We sell kitchen machines from a catalogue to canteens, central kitchens and cooking schools, and they keep asking for a stir-fry machine that one person can run. I want an automatic tilting wok cooker: a 600 mm drum that turns while it cooks, heated by 20 kW of induction on 380 V three-phase, with nine liquid seasonings dosed by recipe. A batch is 20 kg of food. It has to stand mouth-up for filling, lean toward the cook while frying, then tip out completely for serving and washing. The whole tilt should take no more than 12 seconds, and the drum should turn at up to 35 rpm at least. The pan wall will run at 250 °C, but nobody should burn a hand on the outside: below 70 °C, please.

It goes in a cooking line under a hood, so keep it within 1350 wide, 1300 deep and 1800 high, everything that sticks out or swings included. With the drum leaning for frying, its front lip should be no higher than 1 m, because people load from a bench. Keep it under 400 kg, and let two people roll it out for cleaning and then stand it firm. Each seasoning needs at least 2.5 litres on board, and they mustn't mix before they reach the food. Kitchens have a G1/2 water connection and a 32 mm waste hose to a floor gully. The staff will hose it down every evening, by hand, no pressure washer. One red button must stop heat and movement.

We'd build about 200 a year. I'd like each to cost us no more than 9,000 dollars, so be careful with tooling and anything specially made. How and where it gets made is up to you.

## Design

The hard part is that a hot, wet, turning drum also has to swing through a large angle, with 20 kW going into it. I start with the angles. The drum stands upright at 0 degrees, fries at 45 and must empty. If its shoulder narrows to the mouth with a 20 degree cone, a tilt of 135 degrees leaves that cone falling 45 - 20 = 25 degrees toward the throat. So the tilt is 0 to 135 degrees.

**What swings, and where the axis goes**

I put the drum in a closed housing that hangs on two trunnions, one in each cabinet. A one-sided arm would save the left cabinet, 145 wide. But I estimate the tilting group with food at 130 kg, and hung 375 mm out that gives 130 x 9.81 x 0.375 = 478 N m on one tower at all times. With two towers each bearing sees about 640 N of the weight.

The drum's rim swings on a radius of 516 and the housing's lower end on 543. With the axis 800 above the floor, the housing clears 257, over drip ledges at 205. At 45 degrees the front lip is 866 high, which suits the bench. The axis lies 480 behind the front and the bay is 1050 deep, so the housing passes the rear wall with 27 to spare. The rim swings 36 ahead of the cabinets, and I count that in the depth.

**Tilt drive**

Food at the pouring lip, 0.428 m from the axis, gives 20 x 9.81 x 0.428 = 84 N m. I design for 300 N m held. The remaining 216 covers imbalance and a cook's push on the rim. A linear actuator on a crank loses its lever at the ends of so wide a range: at 67.5 degrees from the middle a 200 mm crank has 77 mm left, so 300 N m needs 3.9 kN, with a stroke of about 370. A stock double worm gearmotor at 600:1 sits straight on the right trunnion instead. It gives 1.7 x 600 x 0.37 = 377 N m, say 380, turns 1400 / 600 = 2.3 rpm, or 14 degrees a second, and has a brake.

The reducer rides on the shaft, and four rubber bushes on pillars take its torque, so it needs no exact alignment. At the 500 N m peak each bush sees 500 / (4 x 0.169) = 740 N. The trunnion is 35 across there with an 18 bore for leads: Wt = 7830 mm3, so 64 MPa at peak before the keyway's notch. A 30 mm shaft would be at 108 MPa, too near the 120 or so where 304 yields in shear. But the 35 mm shaft's keyway leaves only 17.5 - 5 - 9 = 3.5 of wall over the bore, and as a thin tube that wall sees 500,000 / (2 x 552 x 3.5) = 129 MPa. Before release the bore must shrink or the steel be stronger, and that section be worked out closely. Two 10 mm dowels, 84 apart, pass the torque into the cradle at 76 MPa in shear.

Bearing, reducer, encoder and the lead liner through them reach 651 from the middle of the bay, and the leads turn down beyond that. That sets the right cabinet's width of 305, and the generator and switchgear fill the rest of it. The machine is then 145 + 750 + 305 = 1200 wide.

Because the tilt is limited, leads can twist, and I need no slip ring. Power passes the left trunnion and 24 V the right, each in a PTFE liner with a hanging loop outside.

**The drum**

Induction wants magnetic steel, so the drum is 3 mm ferritic 430 with a black non-stick coat. The frame, skins, shell and cradle around it are 304. The floor is closed and smooth, with a 40 mm corner. The hub is welded underneath, and one M10 bolt through the hollow spindle draws the drum on from below, so no fastener touches food. A 45 mm rib lifts the food.

The worst turning load is all the food lifted at the wall: 20 x 9.81 x 0.297 = 58 N m. A 40:1 worm unit gives 2.4 x 40 x 0.7 = 67 N m, which I rate at 65, and 1600 / 40 = 40 rpm. It lies in the cone under the drum.

Two taper roller bearings carry the spindle. Alone they would hold the weight, but the rim is 682 above the upper one, and half a degree of lean moves it 6 mm, too much where it should keep an even gap of about 3.5 to the collar. So a hoop round the drum runs on two ball rollers, 40 degrees either side of the low point. A third stands 4 clear at the top. The hot hoop grows about 0.7 mm in radius.

The coil has 12 turns under the corner and lower wall, where food lies when the drum leans. Ferrite tiles behind it keep its field off the shell. Below its mouth the drum is lagged with 5 mm of aerogel, except at the hub, the hoop and a 20 mm ring that two infrared sensors watch. One regulates; the other opens at 280 °C. A fan in the end cap blows air out past the collar's upstand, which also keeps drips out.

**Nine seasonings overhead**

Tanks in a cabinet with their outlets on the tilting part would send nine tubes through a trunnion. I put tanks and outlets in a fixed bridge above the upright mouth instead. Nine 3 litre tanks, 76 wide at 82 pitch, take 732, which fits a box 784 wide. Each has its own pump, check valve and 3 mm bore to the outlet. The jets cross 9.5 / tan 20° = 26 below it, so the pumps must run one at a time for the liquids to meet only in the drum. A bridge with its lower front edge 545 from the tilt axis would leave the rim 29, which crushes an arm. So the edge lies 662 above the axis and 55 behind it: √(55² + 662²) - 516 = 148 leaves an arm its 120 (ISO 13854) and a guard ring 28.

**Making 200 a year**

The cost aim rules out press dies for parts this large. Drum base, shoulder and mouth, the collar and the end cap are spun over mandrels; walls and shell are rolled and seam welded. Spinning wants plain round shapes, so they have those. Frame members are sawn 40 x 40 x 1.5 tube, TIG welded. Skins are laser-cut and bent 1.2 mm sheet, which needs no tooling of its own. Shafts are turned. Gear units, bearings, generator, pumps, screens and switchgear are bought with standard bores and mountings.

20,000 / (1.73 x 380) is 30 A for the heating alone, and the whole machine takes about 33, so a 50 A breaker and 10 mm2 cores. The red button opens a safety relay that drops heating, drives and pumps and closes the tilt brake.

The bay floor falls 2 degrees to the waste spigot. Cabinet floors are closed but for the holes that the feet's stems pass, side covers sit on foam, and air openings have louvred filters. Four castors let the machine roll, and four levelling feet screw down to hold it.

**Assembly and service**

Frame, skins and bridge are welded first. The housing is built on the bench with coil, rollers, spindle and spin drive, then lowered between the towers while the trunnions wait in the bay walls. Pads are bolted from inside, then bearings and tilt drive go on from the cabinets. The drum goes in after that and is drawn down through a plugged hole in the end cap. It comes out the same way. Side covers open the tilt drive and the electrics, the end cap opens the spin drive, and the bridge lid lifts off for refilling.

**Check against the brief**

- Drum 600 mm, 20 kW, 380 V, nine channels: met. The 20 kW is the generator's rating; the coil's match to it has to be measured. The software that doses by recipe isn't in the model and has to be written.
- 20 kg batch: met by both drives, 380 N m against 300 and 65 against 58.
- Tilt time: met, 135 / 14 = 9.6 s of 12. Drum speed: met, 40 rpm against 35.
- Complete emptying: the slope is 25 degrees; sticky food to be tested.
- Size: met against 1350 x 1300 x 1800, 1206 wide over screw heads, 1161 deep from the swinging rim to the main switch's handle, 1721 high, or up to 1189 deep with the guard ring. The filter hoods on the back may stand out 1300 - 1189 = 111 past that handle. The mains cord, as drawn, hangs 81 past it, 1270 deep with the ring, but its end lies on the floor out to 175 past it and must be led off sideways; the water and waste hoses, not drawn, must bend within the same 111.
- Lip height: met, 866 of the 1000 allowed, or up to 894 with the guard ring.
- Mass: met. The pieces add up to about 336 kg, which leaves 400 - 336 = 64 for the parts still missing. I had allowed 290, so I have overspent my own budget.
- Rolling and standing: castors and feet are there for it; rolling by two people and standing firm are to be tested.
- Seasonings: met, 3 litres each against 2.5, separate bores and one pump at a time. The tanks have no level sensors; levels are counted from pump running time. The outlets stand over the upright mouth only, so the drum has to swing up from frying for each dose, 45 / 14 = 3.2 s.
- G1/2 water and 32 mm waste: met. The spigot's middle is only 62 above the floor, so the gully must be lower.
- Outside below 70 °C: missed at the drum's bare mouth and rim, which steam and the hot wall heat and nothing covers. The housing is to be tested; I estimate 50 to 60 there. A fixed guard ring must cover mouth and rim, let cooling air and drips out beneath it and come off before the drum does. The collar's flat ends under the turning rim, so the ring has to be held from the shell's side. At full tilt the mouth's wall hangs within 3 degrees of plumb, and sauce that clings to it runs behind the ring: its way out and the washing have to be worked out. The ring's heat and the pouring over it have to be tested, and it takes room from the serving pan.
- Hosing down: missed. The air filters only stand splashes (IP54), so hose-proof hoods (IPX5) must cover them, the cooling has to be worked out again, and the machine has to be tested under the hose. The bridge lid has no gasket, only an open 0.5 mm seam above a bare circuit board and the pumps: it needs a seal, and the board a closed box. The end cap's filter already reaches the 543 that the housing swings on, so filter and fan must be sunk into the cap to make room for the hood.
- Red button: provided. It closes the tilt brake, but the drum has no brake and runs out by itself, so its stopping time is to be tested, and the stop circuit on each machine.
- 9,000 dollars: not costed. Spinning, laser-cut sheet and stock gear units serve it. A priced parts list must settle it.

Weak spots: the 148 mm between rim and bridge spares an arm, but a head needs 300, so only the slow tilt and the stop button protect a cook who leans in there. The housing passes the rear wall at 27, and from behind an arm can reach down to it through the opening under the bridge, 1462 - 1200 = 262 high. A screen between the bridge posts must close that opening. The high bridge puts the tanks' caps at 1696. Refilling by a short cook has to be tested, also under a hood as low as 1800, which leaves 1800 - 1696 = 104 for pouring, and so has the long fall of the seasonings, whose jets lean 20 degrees and must still land inside the guard ring. Drawn as straight lines, they are at most 160 + 257 x tan 20° - 9.5 = 244 from the drum's axis at the mouth's edge, which lies 309 out. At full tilt the rim is 133 above the tray's floor, and the guard ring leaves 105 of that, so the serving pan must be shallow, and one over 100 high must come out before the drum returns upright. Even with no pan, the housing clears the tray's floor, 153 high, by only 257 - 153 = 104, too little for an arm. While a sensor finds a pan or an arm over the tray, the tilt may run only as long as the cook holds a button. Where the sensor looks, so that the swinging drum doesn't trip it, and a safe circuit for both have to be worked out. The heat limiter's 280 °C protects the machine, not the non-stick coat. The drum could hold over 100 litres of water, and that isn't a rated load. A hose can fill it, so tilt joint, brake and feet must be worked out and tested for a full drum.

**Hot rim, open tray: not yet in the model**

The model that follows has no guard ring, no screen behind, no tray sensor with its button, no filter hoods, no sealed bridge lid and no closed box for the board under it. These, the trunnion's keyed section and the full-drum test hold up its release.

design.py (build123d, millimetres) builds the pieces and their assembly, and ends with product, the parts list, where each made piece names the folder of its shop programs. Its other words: bodies: what moves as one, the first standing still; joins: how the copies of a body hold; joints: a tree, each at 0 in the pose drawn; couples: gears, screws, belts and cables; cables: drawn only; order: each copy with the way it comes from, and how far; show: about six seconds of the product at work; carries: the load of its use; yearly: how many are made in a year; spec: the ratings, loads, sizes and flows of such a product; drives: what moves each axis; tools: tool points with their payload. Part 1 of 4:

FILE: design.py
"""Automatic tilting wok cooker: 600 mm drum, 20 kW induction, nine dosing channels."""

import math

from build123d import *


# Cabinets. x = 0 is the middle of the bay, y = 0 the front.
SKIN, COVER, SHEET = 1.2, 1, 1.5  # panels; service covers; brackets
EDGE_BREAK = 0.2  # on the cut edges that a hand meets; it is made, but isn't drawn
BAY = 375  # half the width between the cabinets
LEFT_W, RIGHT_W = 145, 305
DEPTH, BAY_DEPTH = 1100, 1050
BOTTOM, CREASE, TOP = 100, 335, 1200
SETBACK = 100  # of the leaning fronts
LEAN = math.atan2(SETBACK, TOP - CREASE)
BACK = DEPTH - COVER
RETURN, SCREW_IN = 28, 16  # flanges that take the side covers
COVER_SCREWS = [(SCREW_IN, 220), *[(SCREW_IN + (z - CREASE) * math.tan(LEAN), z) for z in (480, 780, 1080)],
                *[(y, TOP - SCREW_IN) for y in (300, 575, 850)], *[(BACK - SCREW_IN, z) for z in (220, 500, 780, 1060)]]
COVER_FOAM, COVER_GAP, FOAM_IN = 1.5, 1, (3, 26)  # a foam frame behind each side cover is squeezed by a third
REAR_LAP, REAR_LIP = 30, 20  # rear cover over the cabinets' backs and tops
REAR_SCREWS = [(BAY + 17, z) for z in (220, 650, 1060)]
CLINCH_HOLE = {5: 6.4, 6: 8.7}
SCREEN, SCREEN_BODY, SCREEN_UP = (164, 250), (144, 230, 35), 676  # up the leaning front from the crease
SCREEN_VESA, SCREEN_CLAMP_L = 75, 160  # VESA 75
BUTTON_OFF, BUTTON_UP, BUTTON_HOLE = 47, 505, 22.3  # 22 mm panel holes to IEC 60947-5-1
INLET_AT = (-BAY - 80, 260)  # on the backs
GLAND_AT, SOCKET_AT = (BAY + 250, 230), (BAY + 150, 230)
FAN_X, FAN_ZS, FAN, FAN_T, FAN_PITCH = BAY + 200, (850, 1010), 120, 38, 105
FAN_FILTER, FILTER_T = 125, 10  # louvred filters over every air opening
INTAKE_AT, INTAKE, INTAKE_CUT, INTAKE_SCREWS = (BAY + 165, 465), 250, 223, 236
ISOLATOR_AT, ISOLATOR = (GLAND_AT[0], 652), (64, 64, 100)
G12, G12_PITCH = 20.96, 1.814  # G1/2 to ISO 228
G12_NUT, G12_PORT, GASKET = (32, 8), 12, (12, 18.5, 2)  # locknut to DIN 431; depth of a fitting's port; its flat gasket

# Frame of square tube
TUBE, TUBE_WALL, TUBE_R = 40, 1.5, 3
WALL_X = BAY + SKIN  # cabinet side of a bay wall
POST_X = WALL_X + TUBE / 2
FRAME_LEFT, FRAME_RIGHT = -BAY - LEFT_W + 5, BAY + RIGHT_W - 5
RAIL_Y0, RAIL_Y1 = SKIN + TUBE, BACK - SKIN - TUBE
RAIL_XS = (FRAME_LEFT + TUBE / 2, -POST_X, POST_X, FRAME_RIGHT - TUBE / 2)
DECK = BOTTOM + TUBE
FLOOR_Z, TIE_Z = DECK - 10, 1120
COVER_SILL = (20, 30)  # an angle on each outer rail takes the foot of the side cover
SILL_SCREWS = [(BACK / 2 + y, DECK + SCREW_IN) for y in (-345, -115, 115, 345)]
SIDE_SCREWS = COVER_SCREWS + SILL_SCREWS
CLEAT, CLEAT_Z = (33, 30, 13), 560  # leads are tied to these bridges; the ties aren't drawn
AXIS_Y, AXIS_Z = 480, 800  # the tilt axis
TOWER = 160  # between the two posts of a tower
POST_YS = (AXIS_Y - (TOWER + TUBE) / 2, AXIS_Y + (TOWER + TUBE) / 2, BAY_DEPTH + SKIN - TUBE / 2)
FOOT_X, FOOT_YS, FOOT_D = 462, (88, 1012), 92
FOOT_L, STEM_HOLE = 144, 20  # the stems pass the cabinet floors, so that a foot can be screwed well down or up
FOOT_PLATE, FOOT_PLATE_W, CASTOR_STEM = 10, 86, 25  # the stems screw into nuts welded on the plates
CASTOR_X, LEFT_CASTOR_YS = 598, (400, 860)
WHEEL_D, WHEEL_W, TRAIL = 75, 50, 20
CASTORS = [(CASTOR_X, y) for y in FOOT_YS] + [(-FOOT_X, y) for y in LEFT_CASTOR_YS]
FEET = [(side * FOOT_X, y) for side in (-1, 1) for y in FOOT_YS]

# Floor of the bay, tray and strainer
SILL, FALL = 150, 2  # the floor falls 2 degrees to the drain
DRAIN_Y, DRAIN_D, DRAIN_WALL, DRAIN_BEND, DRAIN_L = 1020, 32, 1.5, 48, 50  # an elbow leads to the rear, to a spigot for a 32 mm hose
GUIDE_Z, LEDGE_Z, LEDGE_W, LEDGE_DROP = SILL + 1, 205, 22, 10
TRAY_W, TRAY_L, TRAY_H, TRAY_Z = 742, 700, 39, GUIDE_Z + SKIN
TRAY_SLOTS, TRAY_SLOT, SLOT_PITCH, TRAY_SLOT_Z = 18, (20, 7), 39, 8.5
STRAINER_L, STRAINER_ROWS, STRAINER_PITCH = 345, 13, 22
BOW, BOW_D, BOW_BEND, BOW_Y = (100, 28), 6, 12, 14  # the strainer's pull
KEY_WALL, KEY_PIN, KEY_PIN_AT = 46, (6, 8), (40, 195.5)  # the right wall of each pan is too high for a pin on the left guide, so that it fits one way only
GLIDE, GLIDE_Z = (2, 1040, 25), 160  # the pans slide between plastic strips

# Bridge
BRIDGE_X, BRIDGE_Y, BRIDGE_Z, BRIDGE_TOP = 392, 535, 1462, 1720  # high enough to leave an arm room over the swinging rim
BRIDGE_LIP, BRIDGE_FLOOR = 22, BRIDGE_Z + SKIN
WAY_X, WAY_Y, WAY_D, LINER_Z, LINER_L = (BAY + BRIDGE_X) / 2, 645, 13, TOP - 3, 135  # lined way for hose and cable through each post, in two lengths: a single one wouldn't go in under the bridge's end flange
WEEP_Y, WEEP_D = 1041, 6  # spills leave the bridge over the strainer
DISPLAY, DISPLAY_BODY, DISPLAY_Z = (400, 127), (380, 107, 28), (BRIDGE_Z + BRIDGE_TOP) / 2
DISPLAY_SCREWS = (210, 60)
NOZZLE_X, NOZZLE_Y, NOZZLE_D, NOZZLE_HEX = 122, 583, 30, 8
CHANNELS, CHANNEL_PITCH = 9, 82  # tanks and pumps
CHANNEL_XS = [(k - (CHANNELS - 1) / 2) * CHANNEL_PITCH for k in range(CHANNELS)]
TANK, TANK_Y, COUPLING_Y, COUPLING_UP, COUPLING_L, DIP_Z = (76, 216, 215), 910, -85, 12, 25, 7
RACK_W, RACK_L, RACK_H = 756, 244, 30
PUMP_Y, PUMP_Z, PUMP_SCREWS, PUMP_PORT, PUMP_DROP, TUBE_Z, GROMMET_HOLE = 700, 1615, 56, 14, 45, 1540, 14
MANIFOLD_D, JET_D, JET_R, JET_L, JET_LEAN = 50, 3, 9.5, 24, 20  # each channel has a bore of its own to the outlet
PULL, PULL_Y = (100, 32, 14), 760  # flush pull in the lid

# Tilt joint; X values are distances from the middle of the bay
TILT, TILT_RANGE = 45, (0, 135)  # degrees forward from mouth-up
PAD, PAD_T, PAD_X, PAD_BOLTS, PAD_THREAD = 110, 25, 327, 76, (17, 21)
PAD_BEVEL = 3  # takes the trunnion's inner weld, which is dressed flush
ARM_T, ARM_W, ARM_KNEE, ARM_TOE = 6, 134, -200, 95  # cradle
TRUNNION_D, TRUNNION_X = 55, PAD_X - ARM_T + 0.5  # each trunnion's spigot passes its pad and centres in the arm
PAD_DOWELS, PAD_DOWEL, PAD_REAMED = [(0, -42), (0, 42)], (10, 20), (15, 18)  # carry the drive's torque into the arm
SEAT_D, DRIVE_D, ENCODER_D, SLIP = 50, 35, 30, 0.03
LEFT_BORE, RIGHT_BORE, LINER_T, LINER_FIT, LINER_X = 34, 18, 1, 0.1, PAD_X + 0.5
TOWER_T, SEAL_OD, SEAL_T = 15, 72, 8
BEARING_X, BEARING_BOLTS, BEARING_FLANGE = WALL_X + TOWER_T, 111, 16  # UCF210
BEARING_DOWELS, DOWEL = [(0, -64), (0, 64)], (8, 24)  # centre each unit on its seal, and its bolts carry the load
DOWEL_ROOM = 0.2  # in the unit's drilled holes: takes up the scatter of their distance, and leaves the shaft within the 0.25 that the lip follows
RING_X, RING_L, RING_SCREW = BEARING_X + 3, 51.6, 44
LEVER_X, LEVER_T, LEVER_HUB, LEVER_L, LEVER_W = 447, 15, 45, 142, 40
FLATS, FLATS_L, LEVER_PLAY = 36, LEVER_T + 1, 0.4  # two flats carry the drive's torque into the lever
PILLAR_L, PILLAR_D, PILLARS = 74, 25, (110, 320)
WINDOW, WINDOWS = (100, 50, 10), [(0, -110), (0, 110)]  # lighten the plates at both ends of the pillars
BUSH_D, BUSH_FLANGE, BUSH_T, WASHER_T = 30, 38, 6, 2.5  # each reducer rides on its shaft, and rubber bushes take its torque
DRIVE_X, DRIVE_T = BEARING_X + PILLAR_L + BUSH_T, 8
GEAR_X, GEAR_W, GEAR_PCD, GEAR_SPIGOT = DRIVE_X + DRIVE_T, 130, 130, 110  # size 090 worm reducer: bore 35 H8 with a 10 keyway, face tapped M10
GEAR_CASE, GEAR_FACE, GEAR_CENTRES, GEAR_THREAD, GEAR_BOLT_HOLE = (206, 238), 160, 90, 18, 11
OUTPUT_D, OUTPUT_L = 60, 140  # its hollow shaft
ENCODER_X, RIGHT_END, LEFT_END = 615, 649, 450
TILT_KEY, TILT_KEY_X, TILT_KEYWAY = (110, 10, 8), 544, 5  # DIN 6885
SWING = (TILT_RANGE[1] - TILT_RANGE[0]) / 2  # the lever stands upright in mid range
LEVER_ANGLE = 90 - SWING + TILT
SWITCH_R, SWITCH_GAP, SWITCH_LATE = 129, 1.5, 1  # the lever's edge reaches a switch one degree past the range; the gap is set by the thread
SWITCH_ANGLE = SWING + SWITCH_LATE + math.degrees(math.asin(LEVER_W / 2 / SWITCH_R))
BUFFER_R, BUFFER_D, BUFFER_L, STOP_PIN_D, STOP_PIN_L, OVERRUN = 100, 30, 23, 20, 33, 3
BUFFER_ANGLE = SWING + OVERRUN + math.degrees(math.asin((LEVER_W + BUFFER_D) / 2 / BUFFER_R))
SWITCHES = [(side * SWITCH_R * math.sin(math.radians(SWITCH_ANGLE)), SWITCH_R * math.cos(math.radians(SWITCH_ANGLE))) for side in (-1, 1)]
BUFFERS = [(side * BUFFER_R * math.sin(math.radians(BUFFER_ANGLE)), BUFFER_R * math.cos(math.radians(BUFFER_ANGLE))) for side in (-1, 1)]

# Housing; S values run along the drum's axis from the tilt axis toward the mouth
SHELL_R, SHELL_S0, SHELL_S1, COLLAR_S = 335, -245, 354, 372
SHELL_IN = SHELL_R - SKIN
COLLAR_BORE, UPSTAND = 308, 9  # an upstand inside the rim's drip line; the cooling air blows out over it
BEAD = (3, 2)  # sealant round each pad
BASE_T, BASE_BORE, NOTCH_R = 5, 298, 8  # both rings have a drain notch on the low side
CAP_S, CAP_R0, CAP_R1, CAP_FLANGE, CAP_SCREW_R, CAP_SCREWS = -490, 238, 298, 324, 313, 8
CAP_FAN_Y, VENT_D, VENT_PITCH, CAP_ACCESS, CAP_WEEP_Y = -150, 20, 23, 25, -219
VENTS = [(VENT_PITCH * (i + j / 2), CAP_FAN_Y + VENT_PITCH * j * math.sqrt(3) / 2) for i in range(-2, 3) for j in range(-2, 3) if abs(i + j) <= 2]
CRADLE_S, CRADLE_T, CRADLE_BORE = 174, 8, 311
MOTOR_PLATE, MOTOR_S = (250, 170, 12), -335
HOUSING_EARTH = (-105, 75)  # on the motor plate
ROLLER_D, ROLLER_L, RACE_L, SLEEVE_D = 22, 10, 12, 10  # sealed ball rollers
SLEEVE_HEAD, ECCENTRIC, ACCESS_D = (14, 4), 1.2, 8  # each is set to the track by its eccentric sleeve, and screwed through a plugged hole in the collar
ROLLER_GAPS = {90: 4, 230: 0, 310: 0}  # by angle: the drum lies on two rollers, and the third leaves it room to grow when hot

# Drum
DRUM_R, DRUM_T, DRUM_S, DRUM_CORNER = 297, 3, -215, 40
DRUM_OUT = DRUM_R + DRUM_T
WALL_S0, WALL_S1, SHOULDER_ANGLE = -160, 200, 20  # at full tilt the shoulder falls 25 degrees to the throat
THROAT_R, THROAT_S, MOUTH_ANGLE = 247, 349, 42
RIM_R, RIM_S, RIM_D, RIM_WALL = 319, 392, 22, 1.5
RIB_H, RIB_END, RIB_R = 45, 10, 150
TRACK_R, TRACK_T, TRACK_W = DRUM_OUT + 0.1, 6, 20  # hoop that the rollers run on
ROLLER_R, ROLLER_S = TRACK_R + TRACK_T + ROLLER_D / 2, CRADLE_S + CRADLE_T
TRACK_S = ROLLER_S + (RACE_L - TRACK_W) / 2
BLANKET_T, SIGHT_S, SIGHT_W = 5, -5, 20

# Spin joint
HUB_D, HUB_T, HUB_RIM, HEAD_D, HEAD_T, SHIM_T = 120, 25, 6, 78, 14, 2  # the shim is chosen to set the rim's gap
HUB_S = DRUM_S - DRUM_T - HUB_T
HEAD_S = HUB_S - SHIM_T
PILOT_D, PILOT_L, HUB_THREAD, HUB_DOWEL_R = 30, 15, (28, 32), 31
SPINDLE_D, LAND_D, TAIL_D, SPINDLE_BORE, SPINDLE_S, DRAW_L = 40, 50, 25, 12, -472, 240  # one bolt through the spindle draws the drum on
TAPER_OD, TAPER_T, CUP_T, UPPER_S, LOWER_S = 68, 19, 14.5, -290, -362  # two 32008 back to back
CONE_SEAT, CUP_SEAT = SPINDLE_D + 0.02, TAPER_OD - 0.03  # ground to m5 and N7
THREAD_S, NUT_T, SHIELD_T = -376, 9, 0.4  # M40 x 1.5 for a KM8 locknut, which stands clear of the housing
CARTRIDGE_L, CARTRIDGE_D, FLANGE_D, FLANGE_T, FLANGE_PCD, FLANGE_BOLTS = 81, 90, 128, 12, 110, 6
PLATE_S = MOTOR_S - MOTOR_PLATE[2]
CARTRIDGE_S = PLATE_S - FLANGE_T
TORQUE_R, TORQUE_ANGLE, TORQUE_PILLAR_L = 88, 15, 27
SPIN_S, SPIN_W, SPIN_PCD, SPIN_SPIGOT = PLATE_S - TORQUE_PILLAR_L - BUSH_T - DRIVE_T, 87, 85, 70  # size 050 worm reducer
SPIN_KEY, SPIN_KEY_S, SPIN_KEYWAY = (70, 8, 7), -428, 4  # DIN 6885

# Induction coil under the corner and the side where the food lies
FORMER_R, FORMER_T, FORMER_ARC, FORMER_S0, FORMER_S1 = 313, 2, 58, -228, 62
BOSS_D, BOSS_ARC, BOSS_SS, MIDDLE_BOSS_S = 14, 55, (-195, -125, -55, 25), -70
LITZ, TURNS, TURN_PITCH, COIL_ARC, COIL_S0, COIL_S1, COIL_CORNER = 8, 12, 9, 45, -205, 45, 16
COIL_R, SLOT_S = FORMER_R + FORMER_T + LITZ / 2, COIL_S1 - TURN_PITCH * (TURNS - 1) - 2 * COIL_CORNER
FERRITE, FERRITE_ARCS, SLOT_W = (50, 130, 4), range(-45, 46, 9), 18  # two rows of plates cover the winding and keep its field off the shell; the inner lead lies between them
CUT_OUT_ARC, INNER_ARC = 38, -16

# Guards between the drum and the leads
GUARD_R, GUARD_T, GUARD_ARCS, GUARD_S0, GUARD_S1 = 312, 1, (58.5, 106.5), -190, FORMER_S1
GUARD_BOSSES = [(arc, s) for arc in (61, 104) for s in (-175, 20)]
SENSOR_ARCS = (70, 64.5)  # thermometer and heat limiter look sideways at the hottest ring, which lies above a small charge
CLEAT_ARC, CLEAT_SS = 74.5, (-165, -110)

# Electrics in the right cabinet
PANEL_X, PANEL_Y0, PANEL_Y1, PANEL_Z0, PANEL_Z1 = WALL_X + TUBE + SHEET, POST_YS[1] - 10, BAY_DEPTH - 10, DECK + 10, 1090
GENERATOR, GENERATOR_AT, GENERATOR_BOLTS = (210, 420, 180), (885, 385), (234, 360)
DIN_Y, DIN_L, DIN_H, DIN_W, DIN_ZS, DIN_BOLTS = 880, 300, 7.5, 35, (790, 1000), 230  # 35 mm rail to EN 60715
MODULES = {  # y, rail, width, height, depth
    "Brake relay": (742, 0, 16, 78, 65), "Safety relay": (767, 0, 22.5, 100, 115), "Contactor": (812, 0, 55, 122, 120),
    "Limit relay": (847, 0, 12.5, 78, 65), "Control breaker": (872, 0, 36, 85, 70), "Main breaker": (928, 0, 72, 90, 70), "Mains terminals": (997, 0, 62, 55, 48),
    "Spin driver": (755, 1, 45, 140, 110), "Run relay": (788, 1, 16, 78, 65), "Tilt inverter": (835, 1, 72, 142, 125), "Power supply": (912, 1, 63, 125, 114),
    "Bus isolator": (957, 1, 22.5, 100, 90), "Drive breaker": (998, 1, 54, 85, 70)}
EARTH_AT = (680, 220)
BOARD, BOARD_R, BOARD_HOLES, BOARD_AT, STANDOFF = (160, 100, 1.6), 3, (150, 90), (665, 990), 10
OUTPUTS = [(-63 + 14 * k, 38) for k in range(10)]  # the sockets on the board
INPUTS = [(-55 + 16 * k, -38) for k in range(7)]
BUSES = [(70, -21 + 14 * k) for k in range(4)]
SUPPLY = (-70, 0)

X, Y, Z = Vector(1, 0, 0), Vector(0, 1, 0), Vector(0, 0, 1)
UP = (Align.CENTER, Align.CENTER, Align.MIN)
CUT = Mode.SUBTRACT


def facing(origin, normal, x_dir=X):
    return Plane(origin=origin, x_dir=x_dir, z_dir=normal)


FRONT = facing((0, 0, CREASE), (0, -math.cos(LEAN), math.sin(LEAN)))
BAY_FLOOR = facing((0, 0, SILL), (0, math.sin(math.radians(FALL)), math.cos(math.radians(FALL))))
RIGHT_AXLE = facing((0, AXIS_Y, AXIS_Z), X, Y).location
LEFT_AXLE = facing((0, AXIS_Y, AXIS_Z), -X, -Y).location
TILTED = Pos(0, AXIS_Y, AXIS_Z) * Rot(TILT, 0, 0)


# ---------------------------------------------------------------- sketches and features that many pieces share

def grid(width, height):
    """The four corners of a pattern about its middle."""
    return [(i * width / 2, j * height / 2) for i in (-1, 1) for j in (-1, 1)]


def circle_of(radius, count, first=0):
    return [(radius * math.cos(a), radius * math.sin(a)) for a in (math.radians(first + 360 * k / count) for k in range(count))]


def rounded(points, radii):
    """Lines through the points, with an arc of its radius at each corner."""
    points = [Vector(p) for p in points]
    edges, last = [], points[0]
    for a, b, c, radius in zip(points, points[1:], points[2:], radii):
        u, v = (b - a).normalized(), (c - b).normalized()
        back = radius * math.tan(math.radians(u.get_angle(v)) / 2)
        if (b - u * back - last).length > 1e-6:
            edges.append(Edge.make_line(last, b - u * back))
        last = b + v * back
        edges.append(Edge.make_tangent_arc(b - u * back, u, last))
    return edges + ([Edge.make_line(last, points[-1])] if (points[-1] - last).length > 1e-6 else [])


def fold_radii(points, t, radii):
    """The radii on the face through the points: the inside radius, or one thickness more round the outside of a bend."""
    ways = [Vector(b) - Vector(a) for a, b in zip(points, points[1:])]
    return [r + t * (u.cross(v).Z > 0) for u, v, r in zip(ways, ways[1:], radii)]


def folded(points, t, radii=None):
    """Section of a bent sheet: the points lie on one face, with the metal to their left. Inside radii are t unless given."""
    radii = radii or [t] * (len(points) - 2)
    points = [Vector(p) for p in points]
    normals = [Z.cross(b - a).normalized() for a, b in zip(points, points[1:])]
    far = [p + (m + n) * (t / (1 + m.dot(n))) for p, m, n in zip(points, normals[:1] + normals, normals + normals[-1:])]
    near = fold_radii(points, t, radii)
    ends = [Edge.make_line(points[k], far[k]) for k in (0, -1)]
    return Face(Wire(rounded(points, near) + rounded(far, [2 * r + t - n for r, n in zip(radii, near)]) + ends))


def chamfered(points):
    """A turned outline (r, z): a third number at a corner is its chamfer."""
    out = []
    for k, p in enumerate(points):
        if len(p) == 2:
            out.append(tuple(p))
            continue
        for q in (points[k - 1], points[(k + 1) % len(points)]):
            f = p[2] / math.dist(p[:2], q[:2])
            out.append((p[0] + f * (q[0] - p[0]), p[1] + f * (q[1] - p[1])))
    return out


def obround(length, width):
    a, r = (length - width) / 2, width / 2
    return Wire([Edge.make_line((-a, -r), (a, -r)), Edge.make_three_point_arc((a, -r), (a + r, 0), (a, r)),
                 Edge.make_line((a, r), (-a, r)), Edge.make_three_point_arc((-a, r), (-a - r, 0), (-a, -r))])


def half_section(points):
    return Face(Wire.make_polygon([(r, 0, z) for r, z in chamfered(points)]))


def block(x0, x1, y0, y1, z0, z1, mode=Mode.ADD):
    with Locations(((x0 + x1) / 2, (y0 + y1) / 2, (z0 + z1) / 2)):
        Box(abs(x1 - x0), abs(y1 - y0), abs(z1 - z0), mode=mode)


def rods(points, way, d, length, mode=Mode.ADD):
    with Locations(*[Plane(p, z_dir=way) for p in points]):
        Cylinder(d / 2, length, align=UP, mode=mode)


def holes(points, d, way=Z, reach=30):
    """Holes through a wall at each point."""
    rods([Vector(p) - Vector(way) * reach for p in points], way, d, 2 * reach, CUT)


def blind(points, way, d, drill, depth, drill_depth):
    """Tapped blind holes: the thread at its major diameter, then the tap drill and its 140 degree point."""
    outline = [(0, 0), (d / 2, 0), (d / 2, depth), (drill / 2, depth), (drill / 2, drill_depth), (0, drill_depth + drill / 2 * math.tan(math.radians(20)))]
    tool = Solid.revolve(half_section(outline), 360, Axis.Z)
    add([Plane(p, z_dir=way).location * tool for p in points], mode=CUT)


def flange(start, end, out, inward, height, t=SKIN, mitres=(0, 0)):
    """A flange bent square from the edge of a flat face; start and end lie on the outside, and either end may be mitred."""
    start, end, out, inward = Vector(start), Vector(end), Vector(out), Vector(inward)
    along = (end - start).normalized()
    extrude(facing(start, out.cross(inward), out) * folded([(0, 0), (2 * t, 0), (2 * t, 2 * t)], t), amount=(end - start).length, dir=along)
    rise = height - 2 * t
    corners = [start, end, end - along * rise * mitres[1] + inward * rise, start + along * rise * mitres[0] + inward * rise]
    extrude(Face(Wire.make_polygon([p + out * t + inward * 2 * t for p in corners])), amount=t, dir=out)


def square_tube(length):
    with BuildPart() as part:
        with BuildSketch():
            RectangleRounded(TUBE, TUBE, TUBE_R)
            RectangleRounded(TUBE - 2 * TUBE_WALL, TUBE - 2 * TUBE_WALL, TUBE_R - TUBE_WALL, mode=CUT)
        extrude(amount=length)
    return part.part


def turned(outline):
    with BuildPart() as part:
        revolve(half_section(outline), Axis.Z)
    return part.part


def spun(mandrel, radii, t):
    """Section of a spun shell: the mandrel's outline is its inside."""
    return Plane.XZ * folded(mandrel[::-1], t, radii[::-1])


# ---------------------------------------------------------------- frame

def make_cross_beam():
    return square_tube(FRAME_RIGHT - FRAME_LEFT)


def make_base_rail():
    return square_tube(RAIL_Y1 - RAIL_Y0)


def make_post():
    return square_tube(TOP - SKIN - DECK)


def make_side_tie():
    return square_tube(POST_YS[2] - POST_YS[1] - TUBE)


def make_rear_tie():
    return square_tube(2 * POST_X + TUBE)


def foot_plate(x0, x1, stems):
    with BuildPart() as part:
        with BuildSketch():
            with Locations(((x0 + x1) / 2, 0)):
                RectangleRounded(x1 - x0, FOOT_PLATE_W, 5)
        extrude(amount=FOOT_PLATE)
        holes([(x, 0, 0) for x in stems], 17)
    return part.part


def make_left_foot_plate():
    return foot_plate(RAIL_XS[0] + FOOT_X - 10, RAIL_XS[1] + FOOT_X + 10, [0])


def make_right_foot_plate():
    return foot_plate(RAIL_XS[2] - FOOT_X - 10, RAIL_XS[3] - FOOT_X + 10, [0, CASTOR_X - FOOT_X])


def cabinet_floor(x0, x1, foot):
    """Between the rails at x0 and x1."""
    with BuildPart() as part:
        with BuildSketch():
            Rectangle(x1 - x0 - TUBE, RAIL_Y1 - RAIL_Y0)
            with Locations(*[(foot - (x0 + x1) / 2, y - (RAIL_Y0 + RAIL_Y1) / 2) for y in FOOT_YS]):
                Circle(STEM_HOLE / 2, mode=CUT)
        extrude(amount=SKIN)
    return part.part


def make_left_floor():
    return cabinet_floor(*RAIL_XS[:2], -FOOT_X)


def make_right_floor():
    return cabinet_floor(*RAIL_XS[2:], FOOT_X)


def make_cleat():
    half, height = CLEAT[0] / 2, CLEAT[2]
    with BuildPart() as part:
        extrude(Plane.XZ * folded([(half, 0), (half, height), (-half, height), (-half, 0)], SHEET), amount=CLEAT[1] / 2, both=True)
    return part.part


def tower_plate(height):
    with BuildPart() as part:
        with BuildSketch():
            RectangleRounded(TOWER, height, 4)
            Circle(SEAL_OD / 2, mode=CUT)
            with Locations(*grid(BEARING_BOLTS, BEARING_BOLTS)):
                Circle(14 / 2, mode=CUT)
            with Locations(*BEARING_DOWELS):
                Circle(DOWEL[0] / 2, mode=CUT)
        extrude(amount=TOWER_T)
        chamfer(part.faces().sort_by(Axis.Z)[-1].edges().filter_by(GeomType.CIRCLE).sort_by(SortBy.RADIUS)[-1], 1)
    return part.part


def make_left_tower_plate():
    return tower_plate(TOWER)


def make_right_tower_plate():
    with BuildPart() as part:
        add(tower_plate(PILLARS[1] + 40))
        holes(grid(*PILLARS), 12)
        with BuildSketch():
            with Locations(*WINDOWS):
                RectangleRounded(*WINDOW)
        extrude(amount=TOWER_T, mode=CUT)
    return part.part


# ---------------------------------------------------------------- cabinet skins

def front_y(z):
    return (z - CREASE) * math.tan(LEAN)


def make_bay_wall():
    inside = SKIN / math.cos(LEAN)
    with BuildPart() as part:
        with BuildSketch(Plane.YZ) as outline:
            Polygon((inside, DECK), (RAIL_Y0, DECK), (RAIL_Y0, BOTTOM), (BAY_DEPTH + SKIN, BOTTOM), (BAY_DEPTH + SKIN, TOP - SKIN),
                    (front_y(TOP - SKIN) + inside, TOP - SKIN), (inside, CREASE), align=None)
            fillet(outline.vertices().group_by(Axis.Y)[-1].sort_by(Axis.X)[0], 2)
            with Locations((AXIS_Y, AXIS_Z)):
                Circle(TRUNNION_D / 2 + 2, mode=CUT)
        extrude(amount=SKIN)
    return part.part


def hood(width):
    """Leaning front, top and back of a cabinet in one band, with flanges for the side cover; x = 0 at the bay."""
    edge = width - COVER - COVER_GAP - 2 * SKIN
    slope, crown = FRONT.y_dir, math.tan(math.pi / 4 - LEAN / 2)
    corner, gap = Vector(edge, SETBACK, TOP), 2 * SKIN + 0.4
    with BuildPart() as part:
        extrude(Plane.YZ * folded([(BACK, BOTTOM), (BACK, TOP), (SETBACK, TOP), (0, CREASE)], SKIN), amount=edge, dir=X)
        flange(Vector(edge, 0, CREASE) + slope * 0.4, corner - slope * gap * crown, X, -FRONT.z_dir, RETURN, mitres=(0.15, crown))
        flange(corner + Y * gap * crown, (edge, BACK - gap, TOP), X, -Z, RETURN, mitres=(crown, 1))
        flange((edge, BACK, TOP - gap), (edge, BACK, BOTTOM), X, -Y, RETURN, mitres=(1, 0))
        holes([(edge, y, z) for y, z in COVER_SCREWS[1:]], CLINCH_HOLE[5], X)
        holes([(x - BAY, BACK, z) for x, z in REAR_SCREWS], CLINCH_HOLE[5], Y)
        with BuildSketch(Plane.XY.offset(TOP)):
            with Locations((WAY_X - BAY, WAY_Y)):
                Circle(WAY_D / 2)
        extrude(amount=-SKIN, mode=CUT)
    return part.part


def make_left_hood():
    with BuildPart() as part:
        add(hood(LEFT_W).mirror(Plane.YZ))
        holes([(INLET_AT[0] + BAY, BACK, INLET_AT[1])], 21.5, Y)
    return part.part


def make_right_hood():
    with BuildPart() as part:
        add(hood(RIGHT_W))
        with BuildSketch(FRONT):
            with Locations((RIGHT_W / 2, SCREEN_UP)):
                RectangleRounded(SCREEN_BODY[0] + 1, SCREEN_BODY[1] + 1, 5)
            with Locations(*[(RIGHT_W / 2 + side * BUTTON_OFF, BUTTON_UP) for side in (-1, 1)]):
                Circle(BUTTON_HOLE / 2)
        extrude(amount=-SKIN, mode=CUT)
        with BuildSketch(Plane.XZ.offset(-BACK)):
            for (x, z), d in ((GLAND_AT, 32.5), (SOCKET_AT, 16.5), (ISOLATOR_AT, BUTTON_HOLE)):
                with Locations((x - BAY, z)):
                    Circle(d / 2)
            with Locations(*[(FAN_X - BAY, z) for z in FAN_ZS]):
                Circle(FAN / 2 - 4)
                with Locations(*grid(FAN_PITCH, FAN_PITCH)):
                    Circle(4.5 / 2)
            with Locations((INTAKE_AT[0] - BAY, INTAKE_AT[1])):
                RectangleRounded(INTAKE_CUT, INTAKE_CUT, 6)
                with Locations(*grid(INTAKE_SCREWS, INTAKE_SCREWS)):
                    Circle(CLINCH_HOLE[5] / 2)
        extrude(amount=SKIN, mode=CUT)
    return part.part


def lower_front(width):
    edge, top = width - COVER - COVER_GAP - 2 * SKIN, CREASE - 0.2
    with BuildPart() as part:
        block(0, edge, 0, SKIN, BOTTOM, top)
        flange((edge, 0, BOTTOM), (edge, 0, top), X, Y, RETURN)
        holes([(edge, *COVER_SCREWS[0])], CLINCH_HOLE[5], X)
    return part.part


def make_left_lower_front():
    with BuildPart() as part:
        add(lower_front(LEFT_W).mirror(Plane.YZ))
    return part.part


def make_right_lower_front():
    return lower_front(RIGHT_W)


def make_side_cover():
    with BuildPart() as part:
        with BuildSketch(Plane.YZ) as outline:
            Polygon((0, BOTTOM), (BACK, BOTTOM), (BACK, TOP), (SETBACK, TOP), (0, CREASE), align=None)
            fillet(outline.vertices(), 2 * SKIN)
            with Locations(*SIDE_SCREWS):
                Circle(6 / 2, mode=CUT)
        extrude(amount=COVER)
    return part.part


def make_cover_sill():
    """x = 0 is the face that the gasket lies on; z = 0 is the top of the rail."""
    with BuildPart() as part:
        extrude(Plane.XZ * folded([(-COVER_SILL[0], 0), (0, 0), (0, COVER_SILL[1])], SKIN), amount=BACK / 2 - RETURN - 0.5, both=True)
        holes([(0, y - BACK / 2, z - DECK) for y, z in SILL_SCREWS], CLINCH_HOLE[5], X)
    return part.part


def make_cover_gasket():
    with BuildPart() as part:
        with BuildSketch(Plane.YZ):
            for inset, mode in zip(FOAM_IN, (Mode.ADD, CUT)):
                Polygon((inset, DECK + inset), (BACK - inset, DECK + inset), (BACK - inset, TOP - inset), (front_y(TOP - inset) + inset, TOP - inset), (inset, CREASE),
                        align=None, mode=mode)
            with Locations(*SIDE_SCREWS):
                Circle(6 / 2, mode=CUT)
        extrude(amount=COVER_FOAM)
    return part.part


def make_rear_wall():
    with BuildPart() as part:
        extrude(Plane.YZ.offset(-BAY) * folded([(BACK - COVER, TOP), (BAY_DEPTH, TOP), (BAY_DEPTH, BOTTOM)], SKIN), amount=2 * BAY, dir=X)
    return part.part


def make_rear_cover():
    with BuildPart() as part:
        extrude(Plane.YZ * folded([(0, BOTTOM), (0, TOP + COVER), (-REAR_LIP, TOP + COVER)], COVER), amount=BAY + REAR_LAP, both=True)
        holes([(side * x, 0, z) for side in (-1, 1) for x, z in REAR_SCREWS], 6, Y)
    return part.part


# ---------------------------------------------------------------- floor of the bay

def make_bay_floor():
    """The front rail and the sloping floor behind it."""
    end = BAY_DEPTH - 0.05
    with BuildPart() as part:
        section = folded([(end, SILL - end * math.tan(math.radians(FALL))), (0, SILL), (0, BOTTOM)], SKIN)
        extrude(Plane.YZ.offset(-BAY) * section, amount=2 * BAY, dir=X)
        for side in (-1, 1):
            block(side * (BAY - 2), side * BAY, 0, 4, BOTTOM, SILL, CUT)  # shadow gaps beside the rail
        holes([BAY_FLOOR.from_local_coords((0, DRAIN_Y))], DRAIN_D - 2 * DRAIN_WALL, BAY_FLOOR.z_dir)
    return part.part


DRAIN_BORE = DRAIN_D - 2 * DRAIN_WALL
DRAIN = [(DRAIN_BORE / 2, 0), (DRAIN_D / 2, 0), (DRAIN_D / 2, DRAIN_L - 10), (DRAIN_D / 2 + 1, DRAIN_L - 9), (DRAIN_D / 2 + 1, DRAIN_L - 7),
         (DRAIN_D / 2 - 0.5, DRAIN_L), (DRAIN_BORE / 2, DRAIN_L)]


def make_drain():
    """Spigot with a barb for the hose clip."""
    return turned(DRAIN)


def make_drain_elbow():
    with BuildPart() as part:
        with BuildSketch():
            Circle(DRAIN_D / 2)
            Circle(DRAIN_BORE / 2, mode=CUT)
        revolve(axis=Axis((0, DRAIN_BEND, 0), X), revolution_arc=90)
    return part.part


def make_key_pin():
    with BuildPart() as part:
        Cylinder(KEY_PIN[0] / 2, KEY_PIN[1], align=UP)
    return part.part


def make_glide_strip():
    with BuildPart() as part:
        Box(*GLIDE, align=UP)
    return part.part


def make_tray_guide():
    """Runner below, drip ledge above; x = 0 on the bay wall."""
    with BuildPart() as part:
        section = folded([(LEDGE_W, LEDGE_Z - LEDGE_DROP), (0, LEDGE_Z), (0, GUIDE_Z), (LEDGE_W, GUIDE_Z)], SKIN)
        extrude(Plane.XZ * section, amount=BAY_DEPTH / 2 - 1, both=True)
    return part.part


def make_rear_ledge():
    with BuildPart() as part:
        section = folded([(0, LEDGE_Z - 20), (0, LEDGE_Z), (-2 * LEDGE_W, LEDGE_Z - LEDGE_DROP)], SKIN)
        extrude(Plane.YZ * section, amount=BAY - LEDGE_W - 1, both=True)
    return part.part


def pan(length, front):
    """A shallow pan from y = 0 back, with side and rear walls and, if wanted, a front wall."""
    half, bend = TRAY_W / 2, 2 * SKIN
    y0, y1 = (bend if front else 0), length - bend
    with BuildPart() as part:
        block(bend - half, half - bend, y0, y1, 0, SKIN)
        for side in (-1, 1):
            flange((side * (half - bend), y0 + 0.3 * front, 0), (side * (half - bend), y1 - 0.3, 0), side * X, Z, KEY_WALL if side > 0 else TRAY_H)
        for y, out in [(y1, Y)] + [(y0, -Y)] * front:
            flange((bend + 0.3 - half, y, 0), (half - bend - 0.3, y, 0), out, Z, TRAY_H)
            block(-half, half, y + out.Y * SKIN, y + out.Y * bend, 2 * bend, TRAY_H)  # the end walls cover the corners
    return part.part


def make_tray():
    with BuildPart() as part:
        add(pan(TRAY_L, True))
        with BuildSketch(Plane.XZ.offset(-TRAY_L)):
            with Locations((0, TRAY_SLOT_Z)), GridLocations(SLOT_PITCH, 1, TRAY_SLOTS, 1):
                SlotOverall(*TRAY_SLOT)
        extrude(amount=SKIN, mode=CUT)
    return part.part


STRAINER_SLOTS = [((k - (TRAY_SLOTS - 1 - row % 2) / 2) * SLOT_PITCH, 40 + row * STRAINER_PITCH) for row in range(STRAINER_ROWS) for k in range(TRAY_SLOTS - row % 2)]


def make_strainer():
    with BuildPart() as part:
        add(pan(STRAINER_L, False))
        extrude(Compound([Pos(p) * Face(obround(*TRAY_SLOT)) for p in STRAINER_SLOTS]).faces(), amount=SKIN, dir=Z, mode=CUT)
    return part.part


def make_strainer_pull():
    half, height = BOW[0] / 2, BOW[1]
    with BuildPart() as part:
        with BuildSketch():
            with Locations((-half, 0)):
                Circle(BOW_D / 2)
        sweep(path=Wire(rounded([(-half, 0, 0), (-half, 0, height), (half, 0, height), (half, 0, 0)], [BOW_BEND] * 2)))
    return part.part


# ---------------------------------------------------------------- bridge

BRIDGE_L, BRIDGE_H = BAY_DEPTH - BRIDGE_Y, BRIDGE_TOP - BRIDGE_Z
BRIDGE_MID = (BAY_DEPTH + BRIDGE_Y) / 2


def make_bridge_post():
    with BuildPart() as part:
        w, half = BRIDGE_X - BAY, BRIDGE_L / 2
        extrude(folded([(w, half), (0, half), (0, -half), (w, -half)], SHEET), amount=BRIDGE_Z - TOP, dir=Z)
    return part.part


def make_post_back():
    with BuildPart() as part:
        with BuildSketch(Plane.YZ):
            Rectangle(BRIDGE_L - 2 * SHEET, BRIDGE_Z - TOP, align=(Align.CENTER, Align.MIN))
        extrude(amount=-SHEET)
    return part.part


def make_bridge_box():
    half = BRIDGE_L / 2
    with BuildPart() as part:
        section = folded([(BRIDGE_LIP - half, BRIDGE_H), (-half, BRIDGE_H), (-half, 0), (half, 0), (half, BRIDGE_H), (half - BRIDGE_LIP, BRIDGE_H)], SKIN)
        extrude(Plane.YZ * section, amount=BRIDGE_X, both=True)
        with BuildSketch(Plane.XZ.offset(half)):
            with Locations((0, BRIDGE_H / 2)):
                RectangleRounded(DISPLAY_BODY[0] + 1, DISPLAY_BODY[1] + 1, 2)
        extrude(amount=-SKIN, mode=CUT)
        with BuildSketch():
            for side, d in ((-1, 21.5), (1, NOZZLE_D + 0.3)):
                with Locations((side * NOZZLE_X, NOZZLE_Y - BRIDGE_MID)):
                    Circle(d / 2)
            with Locations(*[(side * WAY_X, WAY_Y - BRIDGE_MID) for side in (-1, 1)]):
                Circle(WAY_D / 2)
            with Locations((0, WEEP_Y - BRIDGE_MID)):
                Circle(WEEP_D / 2)
        extrude(amount=SKIN, mode=CUT)
    return part.part


def make_bridge_end():
    half, top = BRIDGE_L / 2 - SKIN, BRIDGE_H - SKIN
    with BuildPart() as part:
        with BuildSketch(Plane.YZ) as outline:
            with Locations((0, SKIN)):
                Rectangle(2 * half, top - 3 * SKIN, align=(Align.CENTER, Align.MIN))
            fillet(outline.vertices().group_by(Axis.Y)[0], SHEET)
        extrude(amount=-SKIN)
        flange((0, SHEET - half, top - 2 * SKIN), (0, half - SHEET, top - 2 * SKIN), Z, -X, 16)
    return part.part


def make_bridge_lid():
    half = BRIDGE_L / 2 - BRIDGE_LIP - 0.5 - 2 * SKIN
    with BuildPart() as part:
        block(-BRIDGE_X, BRIDGE_X, -half, half, -SKIN, 0)
        for side in (-1, 1):
            flange((17 - BRIDGE_X, side * half, 0), (BRIDGE_X - 17, side * half, 0), side * Y, -Z, 14)
        with BuildSketch():
            with Locations((0, PULL_Y - BRIDGE_MID)):
                RectangleRounded(PULL[0] + 0.6, PULL[1] + 0.6, 6.3)
        extrude(amount=-SKIN, mode=CUT)
    return part.part


def make_tank_rack():
    with BuildPart() as part:
        half = RACK_L / 2
        extrude(Plane.YZ * folded([(half, 0), (half, RACK_H), (-half, RACK_H), (-half, 0)], SKIN), amount=RACK_W / 2, both=True)
        with BuildSketch(Plane.XY.offset(RACK_H)):
            with Locations(*[(x, 0) for x in CHANNEL_XS]):
                RectangleRounded(TANK[0] + 1, TANK[1] + 1, 10)
        extrude(amount=-SKIN, mode=CUT)
    return part.part


def make_pump_panel():
    """y = 0 is the face that the pump heads sit on."""
    axis = PUMP_Z - BRIDGE_FLOOR
    with BuildPart() as part:
        extrude(Plane.YZ * folded([(-25, 0), (0, 0), (0, axis + 45)], SHEET), amount=RACK_W / 2 - 8, both=True)
        holes([(x, 0, axis) for x in CHANNEL_XS], 44, Y)
        holes([(x, 0, axis + side * PUMP_SCREWS / 2) for x in CHANNEL_XS for side in (-1, 1)], 4.5, Y)
        holes([(x - PUMP_PORT, 0, TUBE_Z - BRIDGE_FLOOR) for x in CHANNEL_XS], GROMMET_HOLE, Y)
    return part.part


def clamp_section(span, depth):
    """A U over the back of a screen, whose legs bear on the panel; z = 0 is the screen's back."""
    half = span / 2 + 3 * SHEET
    return Plane.YZ * folded([(-half, depth - SKIN), (-half, -SHEET), (half, -SHEET), (half, depth - SKIN)], SHEET)


def make_screen_clamp():
    with BuildPart() as part:
        extrude(clamp_section(SCREEN_BODY[0], SCREEN_BODY[2]), amount=SCREEN_CLAMP_L / 2, both=True)
        holes(grid(SCREEN_VESA, SCREEN_VESA), 4.5)
    return part.part


def make_display_clamp():
    with BuildPart() as part:
        extrude(clamp_section(*DISPLAY_BODY[1:]), amount=DISPLAY_SCREWS[0] / 2 + 15, both=True)
        holes(grid(*DISPLAY_SCREWS), 4.5)
        holes(grid(*BOARD_HOLES), 4.2)
    return part.part


NOZZLE_L, NOZZLE_HEAD, RELIEF_D, RELIEF_W = 22, 2.5, 18.4, 3.15
NOZZLE = [(NOZZLE_HEX / 2, -NOZZLE_HEAD), (NOZZLE_D / 2, -NOZZLE_HEAD, 1), (NOZZLE_D / 2, 0), (RELIEF_D / 2, 0), (RELIEF_D / 2, RELIEF_W),
          (G12 / 2, RELIEF_W), (G12 / 2, NOZZLE_L, 1.3), (NOZZLE_HEX / 2, NOZZLE_L)]


def make_nozzle():
    with BuildPart() as part:
        revolve(half_section(NOZZLE), Axis.Z)
        with BuildSketch(Plane.XY.offset(-NOZZLE_HEAD)):
            RegularPolygon(NOZZLE_HEX / 2 + 0.05, 6, major_radius=False)  # the bore takes a hex key
        extrude(amount=NOZZLE_L + NOZZLE_HEAD, mode=CUT)
    return part.part


INLET_THREAD, OUTLET_Z = (8, 11), -SKIN - NOZZLE_HEAD
JET = Pos(JET_R, 0, OUTLET_Z) * Rot(0, JET_LEAN, 0) * Pos(0, 0, JET_L)  # the seat of a check valve; z points out along its bore
JETS = [Rot(0, 0, 90 + 360 / CHANNELS * (CHANNELS // 2 - k)) * JET for k in range(CHANNELS)]


def manifold_top(r):
    return r, JET.position.Z + (JET.position.X - r) * math.tan(math.radians(JET_LEAN))


MANIFOLD = [(0, OUTLET_Z), (NOZZLE_D / 2, OUTLET_Z, 1), (NOZZLE_D / 2, 0), (MANIFOLD_D / 2, 0, 0.5), manifold_top(MANIFOLD_D / 2), manifold_top(8), (0, manifold_top(8)[1])]


def make_manifold():
    """Nine-way nozzle: the seasonings meet only in the drum, as long as one pump runs at a time."""
    with BuildPart() as part:
        revolve(half_section(MANIFOLD), Axis.Z)
        for seat in map(Plane, JETS):
            holes([seat.origin], JET_D, seat.z_dir)
            blind([seat.origin], -seat.z_dir, 6, 5, *INLET_THREAD)
    return part.part


NIPPLE_OUT, NIPPLE_IN, NIPPLE_HEX, NIPPLE_COLLAR, NIPPLE_BORE = 17, 22, 28, 5, 13


def nipple_end(face, way, length):
    return [(RELIEF_D / 2, face), (RELIEF_D / 2, face + way * RELIEF_W), (G12 / 2, face + way * RELIEF_W), (G12 / 2, face + way * length, 1.3), (NIPPLE_BORE / 2, face + way * length)]


NIPPLE = [*nipple_end(0, -1, NIPPLE_IN)[::-1], (NIPPLE_HEX / 2, 0), (NIPPLE_HEX / 2, NIPPLE_COLLAR), *nipple_end(NIPPLE_COLLAR, 1, NIPPLE_OUT)]


def make_inlet_nipple():
    with BuildPart() as part:
        with BuildSketch():
            RegularPolygon(NIPPLE_HEX / 2, 6, major_radius=False)
            Circle(NIPPLE_HEX / 2 - 1, mode=CUT)
        extrude(amount=NIPPLE_COLLAR)
        revolve(half_section([(min(p[0], NIPPLE_HEX / 2 - 0.5), *p[1:]) for p in NIPPLE]), Axis.Z)
    return part.part


# ---------------------------------------------------------------- tilt joint

def trunnion(bore, flare, steps):
    """Spigot in arm and pad, seal land, bearing seat, then further steps (diameter, X of its end); z = 0 at the inner end, where the bore flares for the leads."""
    outline = [(bore / 2, 0, flare), (SEAT_D / 2 - SLIP / 2, 0, 1), (SEAT_D / 2 - SLIP / 2, PAD_X + PAD_T - TRUNNION_X)]
    for d, end in [(TRUNNION_D, RING_X), *steps]:
        outline += [(d / 2, outline[-1][1]), (d / 2, end - TRUNNION_X, 1)]
    return outline + [(bore / 2, outline[-1][1], 1.5)]


LEFT_TRUNNION = trunnion(LEFT_BORE, 5, [(SEAT_D - SLIP, LEFT_END)])
RIGHT_TRUNNION = trunnion(RIGHT_BORE, 2, [(SEAT_D - SLIP, LEVER_X + FLATS_L), (DRIVE_D - SLIP, ENCODER_X), (ENCODER_D - SLIP, RIGHT_END)])

def keyseat(key, middle, floor):
    """The floor of a closed keyway on the +x side of a shaft."""
    return facing((floor, 0, middle), X, Z) * Face(obround(*key[:2]))


def make_left_trunnion():
    return turned(LEFT_TRUNNION)


def make_right_trunnion():
    with BuildPart() as part:
        revolve(half_section(RIGHT_TRUNNION), Axis.Z)
        extrude(keyseat(TILT_KEY, TILT_KEY_X - TRUNNION_X, DRIVE_D / 2 - TILT_KEYWAY), amount=TILT_KEYWAY, dir=X, mode=CUT)
        for side in (-1, 1):
            block(side * FLATS / 2, side * SEAT_D, -SEAT_D, SEAT_D, LEVER_X - TRUNNION_X, LEVER_X + FLATS_L - TRUNNION_X, CUT)
    return part.part


def make_pad():
    with BuildPart() as part:
        with BuildSketch():
            Rectangle(PAD, PAD)
            Circle(SEAT_D / 2, mode=CUT)
        extrude(amount=PAD_T)
        chamfer(part.faces().sort_by(Axis.Z)[0].edges().filter_by(GeomType.CIRCLE), PAD_BEVEL)
        blind(grid(PAD_BOLTS, PAD_BOLTS), Z, 10, 8.5, *PAD_THREAD)
        blind(PAD_DOWELS, Z, PAD_DOWEL[0], PAD_DOWEL[0] - 0.2, *PAD_REAMED)
    return part.part


HUB_KEYWAY = 3.3  # depth in the hub for both keys


def lever_blank():
    with BuildPart() as part:
        with BuildSketch() as outline:
            Circle(LEVER_HUB)
            Rectangle(LEVER_L, LEVER_W, align=(Align.MIN, Align.CENTER))
            fillet(outline.vertices().filter_by(lambda v: abs(abs(v.Y) - LEVER_W / 2) < 0.01), 6)
        extrude(amount=LEVER_T)
        with BuildSketch():
            Circle((SEAT_D + LEVER_PLAY) / 2)
            Rectangle(FLATS + LEVER_PLAY, 2 * SEAT_D, mode=Mode.INTERSECT)
        extrude(amount=LEVER_T, mode=CUT)
    return part.part


def make_stop_lever():
    with BuildPart() as part:
        add(lever_blank())
        rods([(0, 0, LEVER_T / 2)], -X, 8, LEVER_HUB + 1, CUT)
    return part.part


def make_stop_pin():
    with BuildPart() as part:
        Cylinder(STOP_PIN_D / 2, STOP_PIN_L, align=UP)
    return part.part


PILLAR, TORQUE_PILLAR = ([(6.5, 0), (PILLAR_D / 2, 0, 0.5), (PILLAR_D / 2, length, 0.5), (6.5, length)] for length in (PILLAR_L, TORQUE_PILLAR_L))


def make_pillar():
    return turned(PILLAR)


def make_torque_pillar():
    return turned(TORQUE_PILLAR)


def make_drive_plate():
    with BuildPart() as part:
        with BuildSketch() as outline:
            u, v = PILLARS[0] / 2 + 24, PILLARS[1] / 2 + 24
            side = [(u, -v), (u, -75), (SWITCH_R + 16, -25), (SWITCH_R + 16, 50), (u, 105), (u, v)]
            Polygon(*side, *[(-x, y) for x, y in side[::-1]], align=None)
            fillet(outline.vertices(), 10)
            for points, d in (([(0, 0)], GEAR_SPIGOT + 0.5), (grid(*PILLARS), BUSH_D), (GEAR_HOLES, GEAR_BOLT_HOLE), (SWITCHES, 12), (BUFFERS, STOP_PIN_D + 0.4)):
                with Locations(*points):
                    Circle(d / 2, mode=CUT)
            with Locations(*WINDOWS):
                RectangleRounded(*WINDOW, mode=CUT)
        extrude(amount=DRIVE_T)
    return part.part


# ---------------------------------------------------------------- housing and cradle

def make_shell():
    with BuildPart() as part:
        with BuildSketch():
            Circle(SHELL_R)
            Circle(SHELL_IN, mode=CUT)
        extrude(amount=SHELL_S1 - SHELL_S0)  # rolled, its seam welded and ground flush
        with BuildSketch(Plane.YZ):
            with Locations((0, -SHELL_S0)):
                Rectangle(PAD + 1, PAD + 1)  # windows for the pads
        extrude(amount=SHELL_R + 1, both=True, mode=CUT)
    return part.part


def make_pad_seal():
    with BuildPart() as part:
        with BuildSketch(Plane.YZ):
            RectangleRounded(PAD + 2 * BEAD[0], PAD + 2 * BEAD[0], BEAD[0])
            Rectangle(PAD, PAD, mode=CUT)
        extrude(amount=PAD_X + PAD_T)
        Cylinder(SHELL_R + BEAD[1], 2 * PAD, mode=Mode.INTERSECT)
        Cylinder(SHELL_R, 2 * PAD, mode=CUT)
    return part.part


ROLLERS = [Rot(0, 0, angle) * Pos(ROLLER_R + gap, 0, ROLLER_S) * Rot(0, 0, 90) for angle, gap in ROLLER_GAPS.items()]
ROLLER_HOLES = [tuple((place * Pos(ECCENTRIC, 0, 0)).position)[:2] for place in ROLLERS]
COLLAR = ([(COLLAR_BORE, 0), (COLLAR_BORE + 2.5, 0), (COLLAR_BORE + 3, UPSTAND), (SHELL_IN, UPSTAND), (SHELL_IN, UPSTAND + COLLAR_S - SKIN - SHELL_S1)], [2 * SKIN, SKIN, 8])
ACCESS_HOLES = [(x, -y, UPSTAND - SKIN) for x, y in ROLLER_HOLES]


def make_collar():
    """Drawn as it is spun, with its skirt up."""
    with BuildPart() as part:
        revolve(spun(*COLLAR, SKIN), Axis.Z)
        holes(ACCESS_HOLES, ACCESS_D, reach=3)
    return part.part


def ring(inner, t, tapped):
    with BuildPart() as part:
        with BuildSketch():
            Circle(SHELL_IN - 0.2)
            Circle(inner, mode=CUT)
            with Locations(*tapped):
                Circle(5 / 2, mode=CUT)
            with Locations((0, -SHELL_IN)):
                Circle(NOTCH_R, mode=CUT)
        extrude(amount=t)
    return part.part


CAP_HOLES = circle_of(CAP_SCREW_R, CAP_SCREWS, 180 / CAP_SCREWS)


def make_base_ring():
    return ring(BASE_BORE, BASE_T, CAP_HOLES)


def make_cradle_ring():
    return ring(CRADLE_BORE, CRADLE_T, ROLLER_HOLES)


CAP_H = SHELL_S0 - CAP_S - SKIN
CAP = ([(0, 0), (CAP_R0 - SKIN, 0), (CAP_R1, CAP_H), (CAP_FLANGE, CAP_H)], [12, 3])
CAP_FAN_HOLES = [(u, CAP_FAN_Y + v) for u, v in grid(FAN_PITCH, FAN_PITCH)]


def make_end_cap():
    with BuildPart() as part:
        revolve(spun(*CAP, SKIN), Axis.Z)
        holes([(x, y, CAP_H) for x, y in CAP_HOLES] + [(0, CAP_WEEP_Y, 0)], 6, reach=5)
        holes(CAP_FAN_HOLES, 4.5, reach=5)
        holes(VENTS, VENT_D, reach=5)
        holes([(0, 0, 0)], CAP_ACCESS, reach=5)  # for the draw bolt
    return part.part


ARM_RUN = ARM_KNEE - MOTOR_S
ARM_DOWEL_D = PAD_DOWEL[0] + 0.1


def make_cradle_arm():
    """From the cradle ring past the pad, then in under the drum to the motor plate. Both arms are welded on one bar through their bores."""
    with BuildPart() as part:
        section = folded([(ARM_TOE, MOTOR_S), (PAD_X - ARM_RUN, MOTOR_S), (PAD_X, ARM_KNEE), (PAD_X, CRADLE_S)], ARM_T, [1.5 * ARM_T] * 2)
        extrude(Plane.XZ * section, amount=ARM_W / 2, both=True)
        holes([(PAD_X, 0, 0)], SEAT_D, X)
        holes([(PAD_X, u, v) for u, v in grid(PAD_BOLTS, PAD_BOLTS)], 11, X)
        holes([(PAD_X, u, v) for u, v in PAD_DOWELS], ARM_DOWEL_D, X)
    return part.part


FLANGE_HOLES = circle_of(FLANGE_PCD / 2, FLANGE_BOLTS, 30)
SPIN_HOLES = circle_of(SPIN_PCD / 2, 4, 45)
TORQUE_HOLES = circle_of(TORQUE_R, 2, TORQUE_ANGLE)


def make_motor_plate():
    with BuildPart() as part:
        with BuildSketch():
            RectangleRounded(*MOTOR_PLATE[:2], 10)
            for points, d in (([(0, 0)], CARTRIDGE_D), (FLANGE_HOLES, 8), (TORQUE_HOLES, 12), ([HOUSING_EARTH], 6)):
                with Locations(*points):
                    Circle(d / 2, mode=CUT)
        extrude(amount=MOTOR_PLATE[2])
        chamfer(part.faces().sort_by(Axis.Z)[0].edges().filter_by(GeomType.CIRCLE).sort_by(SortBy.RADIUS)[-1], 1)
    return part.part


def make_torque_arm():
    with BuildPart() as part:
        with BuildSketch():
            SlotCenterToCenter(2 * TORQUE_R, BUSH_D + 18, rotation=TORQUE_ANGLE)
            Circle(SPIN_PCD / 2 + 12)
            for points, d in (([(0, 0)], SPIN_SPIGOT + 0.5), (SPIN_HOLES, 9), (TORQUE_HOLES, BUSH_D)):
                with Locations(*points):
                    Circle(d / 2, mode=CUT)
        extrude(amount=DRIVE_T)
    return part.part


def saddle(radius, t, arcs, s0, s1):
    """Part of a cylinder, between two angles from the food's side."""
    section = Plane.XZ.rotated((0, 0, 270 + min(arcs))) * Face(Wire.make_polygon([(radius, s0), (radius + t, s0), (radius + t, s1), (radius, s1)]))
    with BuildPart() as part:
        revolve(section, Axis.Z, max(arcs) - min(arcs))
    return part.part


def radial(arc, s, radius):
    """A plane tangent to the drum, so many degrees round from the food's side; z points outward."""
    a = math.radians(arc)
    out = Vector(math.sin(a), -math.cos(a), 0)
    return facing(out * radius + Z * s, out, Z.cross(out))


SENSOR_SEATS = [radial(arc, SIGHT_S, GUARD_R) for arc in SENSOR_ARCS]
BOSSES = [(side * BOSS_ARC, s) for side in (-1, 1) for s in BOSS_SS] + [(0, MIDDLE_BOSS_S)]


def make_coil_former():
    with BuildPart() as part:
        add(saddle(FORMER_R, FORMER_T, (-FORMER_ARC, FORMER_ARC), FORMER_S0, FORMER_S1))
        for place in (radial(arc, s, FORMER_R) for arc, s in BOSSES):
            holes([place.origin], 6, place.z_dir)
    return part.part


def lead_guard(side, sensors=()):
    with BuildPart() as part:
        add(saddle(GUARD_R, GUARD_T, [side * arc for arc in GUARD_ARCS], GUARD_S0, GUARD_S1))
        for place in (radial(side * arc, s, GUARD_R) for arc, s in GUARD_BOSSES):
            holes([place.origin], 6, place.z_dir)
        for place in sensors:
            holes([place.origin], 12.5, place.z_dir)
    return part.part


def make_left_lead_guard():
    return lead_guard(-1)


def make_right_lead_guard():
    return lead_guard(1, SENSOR_SEATS)


COIL_BOSS, GUARD_BOSS = ([(2.5, 0), (BOSS_D / 2, 0, 0.3), (BOSS_D / 2, length), (2.5, length)]
                         for length in (SHELL_IN - r - 0.04 for r in (FORMER_R + FORMER_T, GUARD_R + GUARD_T)))


def make_coil_boss():
    return turned(COIL_BOSS)


def make_guard_boss():
    return turned(GUARD_BOSS)
